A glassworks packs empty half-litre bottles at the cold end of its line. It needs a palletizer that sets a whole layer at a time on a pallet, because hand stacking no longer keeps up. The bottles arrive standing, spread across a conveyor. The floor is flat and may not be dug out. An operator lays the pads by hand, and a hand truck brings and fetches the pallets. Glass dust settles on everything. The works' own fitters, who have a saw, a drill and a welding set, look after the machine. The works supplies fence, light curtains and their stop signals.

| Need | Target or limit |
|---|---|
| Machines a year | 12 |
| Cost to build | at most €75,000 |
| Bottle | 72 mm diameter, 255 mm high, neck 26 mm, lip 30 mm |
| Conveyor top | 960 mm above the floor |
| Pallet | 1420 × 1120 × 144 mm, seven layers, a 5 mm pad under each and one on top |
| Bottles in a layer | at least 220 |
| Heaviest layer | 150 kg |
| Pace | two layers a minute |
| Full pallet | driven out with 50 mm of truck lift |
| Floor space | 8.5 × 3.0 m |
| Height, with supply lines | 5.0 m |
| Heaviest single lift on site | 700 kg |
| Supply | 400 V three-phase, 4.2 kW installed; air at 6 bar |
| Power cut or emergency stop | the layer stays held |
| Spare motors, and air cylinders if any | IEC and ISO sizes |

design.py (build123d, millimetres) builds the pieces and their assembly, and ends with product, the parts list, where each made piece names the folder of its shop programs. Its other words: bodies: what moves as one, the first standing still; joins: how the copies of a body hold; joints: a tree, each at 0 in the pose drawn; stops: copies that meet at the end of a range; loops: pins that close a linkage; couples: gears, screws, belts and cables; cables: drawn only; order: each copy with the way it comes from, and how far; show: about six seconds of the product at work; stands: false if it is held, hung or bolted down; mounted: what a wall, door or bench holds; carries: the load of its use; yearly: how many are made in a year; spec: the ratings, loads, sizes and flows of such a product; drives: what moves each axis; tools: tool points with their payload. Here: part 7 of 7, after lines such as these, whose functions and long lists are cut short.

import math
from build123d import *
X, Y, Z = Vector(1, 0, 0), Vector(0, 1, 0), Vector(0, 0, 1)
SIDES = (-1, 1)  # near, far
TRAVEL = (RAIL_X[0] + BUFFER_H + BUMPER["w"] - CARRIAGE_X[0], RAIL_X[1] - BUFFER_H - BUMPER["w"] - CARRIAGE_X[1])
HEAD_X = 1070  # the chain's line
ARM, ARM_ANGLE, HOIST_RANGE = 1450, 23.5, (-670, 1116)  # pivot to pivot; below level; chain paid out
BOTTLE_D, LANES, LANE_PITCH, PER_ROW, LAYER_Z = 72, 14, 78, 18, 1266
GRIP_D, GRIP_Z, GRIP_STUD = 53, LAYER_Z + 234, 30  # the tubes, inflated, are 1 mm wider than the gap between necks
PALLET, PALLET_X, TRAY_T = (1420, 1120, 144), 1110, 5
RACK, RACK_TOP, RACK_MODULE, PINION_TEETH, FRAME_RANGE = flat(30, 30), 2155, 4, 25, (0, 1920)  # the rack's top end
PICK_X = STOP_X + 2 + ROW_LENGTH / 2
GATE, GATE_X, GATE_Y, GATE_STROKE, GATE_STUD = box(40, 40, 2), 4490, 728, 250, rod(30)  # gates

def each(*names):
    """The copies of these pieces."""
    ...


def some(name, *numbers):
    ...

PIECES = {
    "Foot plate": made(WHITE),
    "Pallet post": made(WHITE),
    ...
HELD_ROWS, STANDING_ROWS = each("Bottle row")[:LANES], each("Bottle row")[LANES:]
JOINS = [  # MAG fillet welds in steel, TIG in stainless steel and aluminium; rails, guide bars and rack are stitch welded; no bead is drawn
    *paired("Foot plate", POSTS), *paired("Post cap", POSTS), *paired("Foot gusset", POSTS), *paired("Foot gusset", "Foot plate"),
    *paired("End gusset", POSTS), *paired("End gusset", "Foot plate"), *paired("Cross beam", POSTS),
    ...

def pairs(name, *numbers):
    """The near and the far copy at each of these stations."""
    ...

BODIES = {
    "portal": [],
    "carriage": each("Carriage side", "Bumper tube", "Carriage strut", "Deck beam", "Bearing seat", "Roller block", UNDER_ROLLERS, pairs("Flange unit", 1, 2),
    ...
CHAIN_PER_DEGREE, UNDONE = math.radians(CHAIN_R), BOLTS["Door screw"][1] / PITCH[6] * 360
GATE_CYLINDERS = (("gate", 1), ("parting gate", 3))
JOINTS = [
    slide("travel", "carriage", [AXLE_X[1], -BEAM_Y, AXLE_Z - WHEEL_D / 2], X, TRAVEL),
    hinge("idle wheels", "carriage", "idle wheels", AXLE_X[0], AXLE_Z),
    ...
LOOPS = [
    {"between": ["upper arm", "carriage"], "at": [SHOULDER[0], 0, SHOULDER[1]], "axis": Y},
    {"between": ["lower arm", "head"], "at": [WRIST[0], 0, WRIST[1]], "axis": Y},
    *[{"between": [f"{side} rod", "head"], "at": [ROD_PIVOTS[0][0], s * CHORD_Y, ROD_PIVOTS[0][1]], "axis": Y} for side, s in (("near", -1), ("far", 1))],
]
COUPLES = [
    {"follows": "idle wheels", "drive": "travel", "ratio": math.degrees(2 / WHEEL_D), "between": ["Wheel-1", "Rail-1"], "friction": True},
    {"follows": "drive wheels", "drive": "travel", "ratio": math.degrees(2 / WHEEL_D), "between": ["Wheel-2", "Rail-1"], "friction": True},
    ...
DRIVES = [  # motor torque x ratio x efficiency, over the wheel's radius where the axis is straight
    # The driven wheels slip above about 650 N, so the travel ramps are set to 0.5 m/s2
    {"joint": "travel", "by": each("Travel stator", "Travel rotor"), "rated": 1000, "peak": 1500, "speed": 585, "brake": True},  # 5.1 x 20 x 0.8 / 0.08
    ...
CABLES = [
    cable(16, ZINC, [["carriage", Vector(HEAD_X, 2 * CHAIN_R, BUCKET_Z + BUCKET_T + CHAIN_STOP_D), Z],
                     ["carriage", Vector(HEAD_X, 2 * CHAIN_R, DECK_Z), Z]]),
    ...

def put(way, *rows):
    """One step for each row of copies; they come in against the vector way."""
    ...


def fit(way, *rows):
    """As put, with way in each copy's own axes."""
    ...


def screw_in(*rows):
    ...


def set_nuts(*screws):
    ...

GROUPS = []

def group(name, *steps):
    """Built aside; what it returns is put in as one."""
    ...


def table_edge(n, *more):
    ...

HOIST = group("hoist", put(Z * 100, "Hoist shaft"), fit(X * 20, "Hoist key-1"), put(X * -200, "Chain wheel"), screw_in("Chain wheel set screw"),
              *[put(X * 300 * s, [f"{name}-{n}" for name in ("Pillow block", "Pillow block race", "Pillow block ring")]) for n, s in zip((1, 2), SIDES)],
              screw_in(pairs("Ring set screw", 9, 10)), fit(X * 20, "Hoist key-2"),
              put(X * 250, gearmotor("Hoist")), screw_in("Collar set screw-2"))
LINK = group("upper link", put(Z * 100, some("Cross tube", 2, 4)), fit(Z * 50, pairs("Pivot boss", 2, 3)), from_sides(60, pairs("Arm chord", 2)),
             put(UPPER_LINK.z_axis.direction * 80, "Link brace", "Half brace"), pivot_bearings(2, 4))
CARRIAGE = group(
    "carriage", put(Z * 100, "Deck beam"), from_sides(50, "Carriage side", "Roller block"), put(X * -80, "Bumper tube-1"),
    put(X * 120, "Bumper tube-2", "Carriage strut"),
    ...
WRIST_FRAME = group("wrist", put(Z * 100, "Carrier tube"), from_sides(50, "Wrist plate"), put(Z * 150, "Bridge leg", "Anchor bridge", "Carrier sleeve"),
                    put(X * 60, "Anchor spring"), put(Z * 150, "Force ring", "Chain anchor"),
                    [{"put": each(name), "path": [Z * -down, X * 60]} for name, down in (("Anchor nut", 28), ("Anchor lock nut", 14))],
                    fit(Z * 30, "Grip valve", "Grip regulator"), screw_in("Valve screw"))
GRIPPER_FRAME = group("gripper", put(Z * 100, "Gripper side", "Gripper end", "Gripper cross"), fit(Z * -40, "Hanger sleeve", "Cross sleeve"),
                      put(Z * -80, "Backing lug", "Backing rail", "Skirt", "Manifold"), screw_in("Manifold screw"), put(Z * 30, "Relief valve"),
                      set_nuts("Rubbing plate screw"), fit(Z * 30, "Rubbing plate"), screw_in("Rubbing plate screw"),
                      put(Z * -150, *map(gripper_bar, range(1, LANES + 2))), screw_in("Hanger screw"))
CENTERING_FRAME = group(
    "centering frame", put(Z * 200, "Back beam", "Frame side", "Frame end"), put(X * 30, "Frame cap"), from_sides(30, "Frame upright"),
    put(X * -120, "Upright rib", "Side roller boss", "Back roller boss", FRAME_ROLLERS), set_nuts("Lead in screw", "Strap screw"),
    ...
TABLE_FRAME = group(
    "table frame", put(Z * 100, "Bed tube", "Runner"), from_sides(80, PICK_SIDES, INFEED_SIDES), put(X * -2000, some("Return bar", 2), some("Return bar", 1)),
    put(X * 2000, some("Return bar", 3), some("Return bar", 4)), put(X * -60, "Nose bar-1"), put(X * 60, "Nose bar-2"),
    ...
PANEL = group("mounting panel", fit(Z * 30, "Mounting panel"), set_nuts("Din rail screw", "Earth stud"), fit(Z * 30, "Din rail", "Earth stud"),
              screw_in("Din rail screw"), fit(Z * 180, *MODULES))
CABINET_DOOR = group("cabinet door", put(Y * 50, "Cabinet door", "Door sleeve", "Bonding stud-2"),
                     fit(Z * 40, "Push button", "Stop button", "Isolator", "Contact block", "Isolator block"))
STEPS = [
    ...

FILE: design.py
    *screw_in(pairs("Sprocket set screw", 1)), {"put": each("Drive chain"), "in_place": "wound"},
    *put(Y * 120, group("chain cover", put(Y * 30, "Cover band", "Cover face"), put(Y * -120, "Cover sleeve"))), *screw_in("Cover screw"),
    *put(X * -100, "Nose cover"), *put(Z * 50, "Nose lid"), *put(X * 120, "Dead plate"), *screw_in("Nose screw"),
    *put(Z * 400, group("lanes", put(Z * 100, "Lane rail", "Lane comb", "Sensor bar"), put(X * -50, "End stop", "Stop bar"))), *screw_in("Comb screw"),
    *table_edge(1, "Sensor box plate"), *table_edge(2), *fit(Z * 60, "Photocell"),
    *put(Z * 50, "Gate bracket"), *put(Z * -100, *[[f"Gate cylinder-{n}", f"Gate piston-{n}"] for n in (1, 2, 3, 4)]),
    *screw_in(*each("Cylinder screw", "Gate bracket screw")),
    *[{"put": some("Gate throttle", n, n + 2), "path": [Y * -20 * s, Z * -200]} for n, s in enumerate(SIDES, 1)],
    *put(Z * 60, "Gate stud", "Parting stud"),
    *put(Z * 300, *[group(f"gate bar {n}", put(X * 50, f"Gate bar-{n}", comb)) for n, comb in ((1, "Gate comb"), (2, "Parting comb"))], "Gate sleeve"),
    *screw_in("Gate screw"), *put(Z * 60, "Lane sensor"),
    *fit(Z * 100, "Valve island", "Table box", each("Sensor box", "Sensor box window")), *screw_in("Table device screw"),

    *put(Y * -100, group("cabinet", put(Z * 50, "Cabinet shell", "Cabinet roof"), put(Z * -50, "Cabinet floor"),
                         put(Y * -30, "Door tab", "Bonding stud-1"), put(Y * -250, "Panel spacer"))), *screw_in("Cabinet screw"),
    {"put": [PANEL], "path": [Y * -2, X * -25, Y * -250]}, *screw_in("Panel screw"), *fit(Z * 80, "Filter fan", "Outlet filter"),
    *fit(Z * 20, "Cable gland", "Mains inlet", "Guard socket", "Gland nut"),
    *put(Y * -80, "Door gasket", CABINET_DOOR), *set_nuts("Hinge screw"), *fit(Z * 30, each("Hinge", "Hinge leaf")), *screw_in("Hinge screw", "Door screw"),

    *put(Z * 50, group("guard hoop", put(Z * 50, "Hoop foot", "Guard hoop"), put(Y * -80, "Hoop rail")), *each("Hoop anchor", "Hoop anchor nut")),
    *put(Y * 400, *[group(f"pallet guide {n}", put(Y * 50, f"Pallet guide-{n}", f"Guide foot-{n}")) for n in (1, 2)]),
    *put(Z * 40, "Guide anchor", "Guide anchor nut"),
    # The work comes last; the bottles ride in on the mat, and the head comes down on its layer
    *put(Z * 400, "Pallet", "Layer pad", STANDING_ROWS[:LANES]),
    *[{"put": STANDING_ROWS[k * LANES:(k + 1) * LANES], "path": [Z * 2, X * 2900], "aside": {copy: Z * GATE_STROKE for copy in BODIES["parting gate"]}}
      for k in (1, 2)],
    *put(Z * -100, HELD_ROWS),
]
ORDER = GROUPS + STEPS

product = {
    "name": "Four-post layer palletizer for glass bottles",
    "yearly": 12,
    "pieces": {name: piece if "bought" in piece else {"folder": name.lower().replace(" ", "_"), **piece} for name, piece in PIECES.items()},
    "bodies": BODIES,
    "joins": JOINS,
    "joints": JOINTS,
    "loops": LOOPS,
    "couples": COUPLES,
    "drives": DRIVES,
    "stops": [{"joint": "travel", "at": TRAVEL[0], "between": ["Bumper tube-1", "Buffer-1"]},
              {"joint": "travel", "at": TRAVEL[1], "between": ["Bumper tube-2", "Buffer-2"]},
              {"joint": "frame lift", "at": FRAME_RANGE[0], "between": ["Frame upright-1", "Stop block-1"]},
              {"joint": "frame lift", "at": FRAME_RANGE[1], "between": ["Frame upright-1", "Stop block-5"]},
              *[{"joint": gate, "at": end, "between": [f"Gate piston-{n}", f"Gate cylinder-{n}"]} for gate, n in GATE_CYLINDERS for end in (0, GATE_STROKE)]],
    "tools": [{"on": "Carrier bar-8", "at": [HEAD_X, 0, GRIP_Z], "payload_kg": 150}],
    "carries": [{"on": each("Gripper end"), "newtons": 1500}],
    "cables": CABLES,
    "order": ORDER,
    "show": [{"move": {"travel": PICK_X - HEAD_X, "mat": -180, "gate": GATE_STROKE}, "seconds": 1.8},
             {"move": {"chain wheel": HOIST_RANGE[0] / 2 / CHAIN_PER_DEGREE, "frame lift": 1000, "gate": 0}, "seconds": 1},
             {"move": {"travel": PALLET_X - HEAD_X, "frame lift": 0, "mat": -360, "parting gate": GATE_STROKE}, "seconds": 1.6},
             {"move": {"chain wheel": (LAYER_Z - PALLET[2] - TRAY_T - 1) / CHAIN_PER_DEGREE, "parting gate": 0}, "seconds": 1.8}],
    "stands": False,
    # Portal, hoop and pallet guides are anchored to the floor; the table's feet and the pallet only stand on it
    "mounted": each("Foot plate", "Post anchor", "Hoop foot", "Hoop anchor", "Guide foot", "Guide anchor", "Levelling foot", "Pallet"),
    "spec": {"grams": 2000000, "volts": 400, "watts": 4200},
}
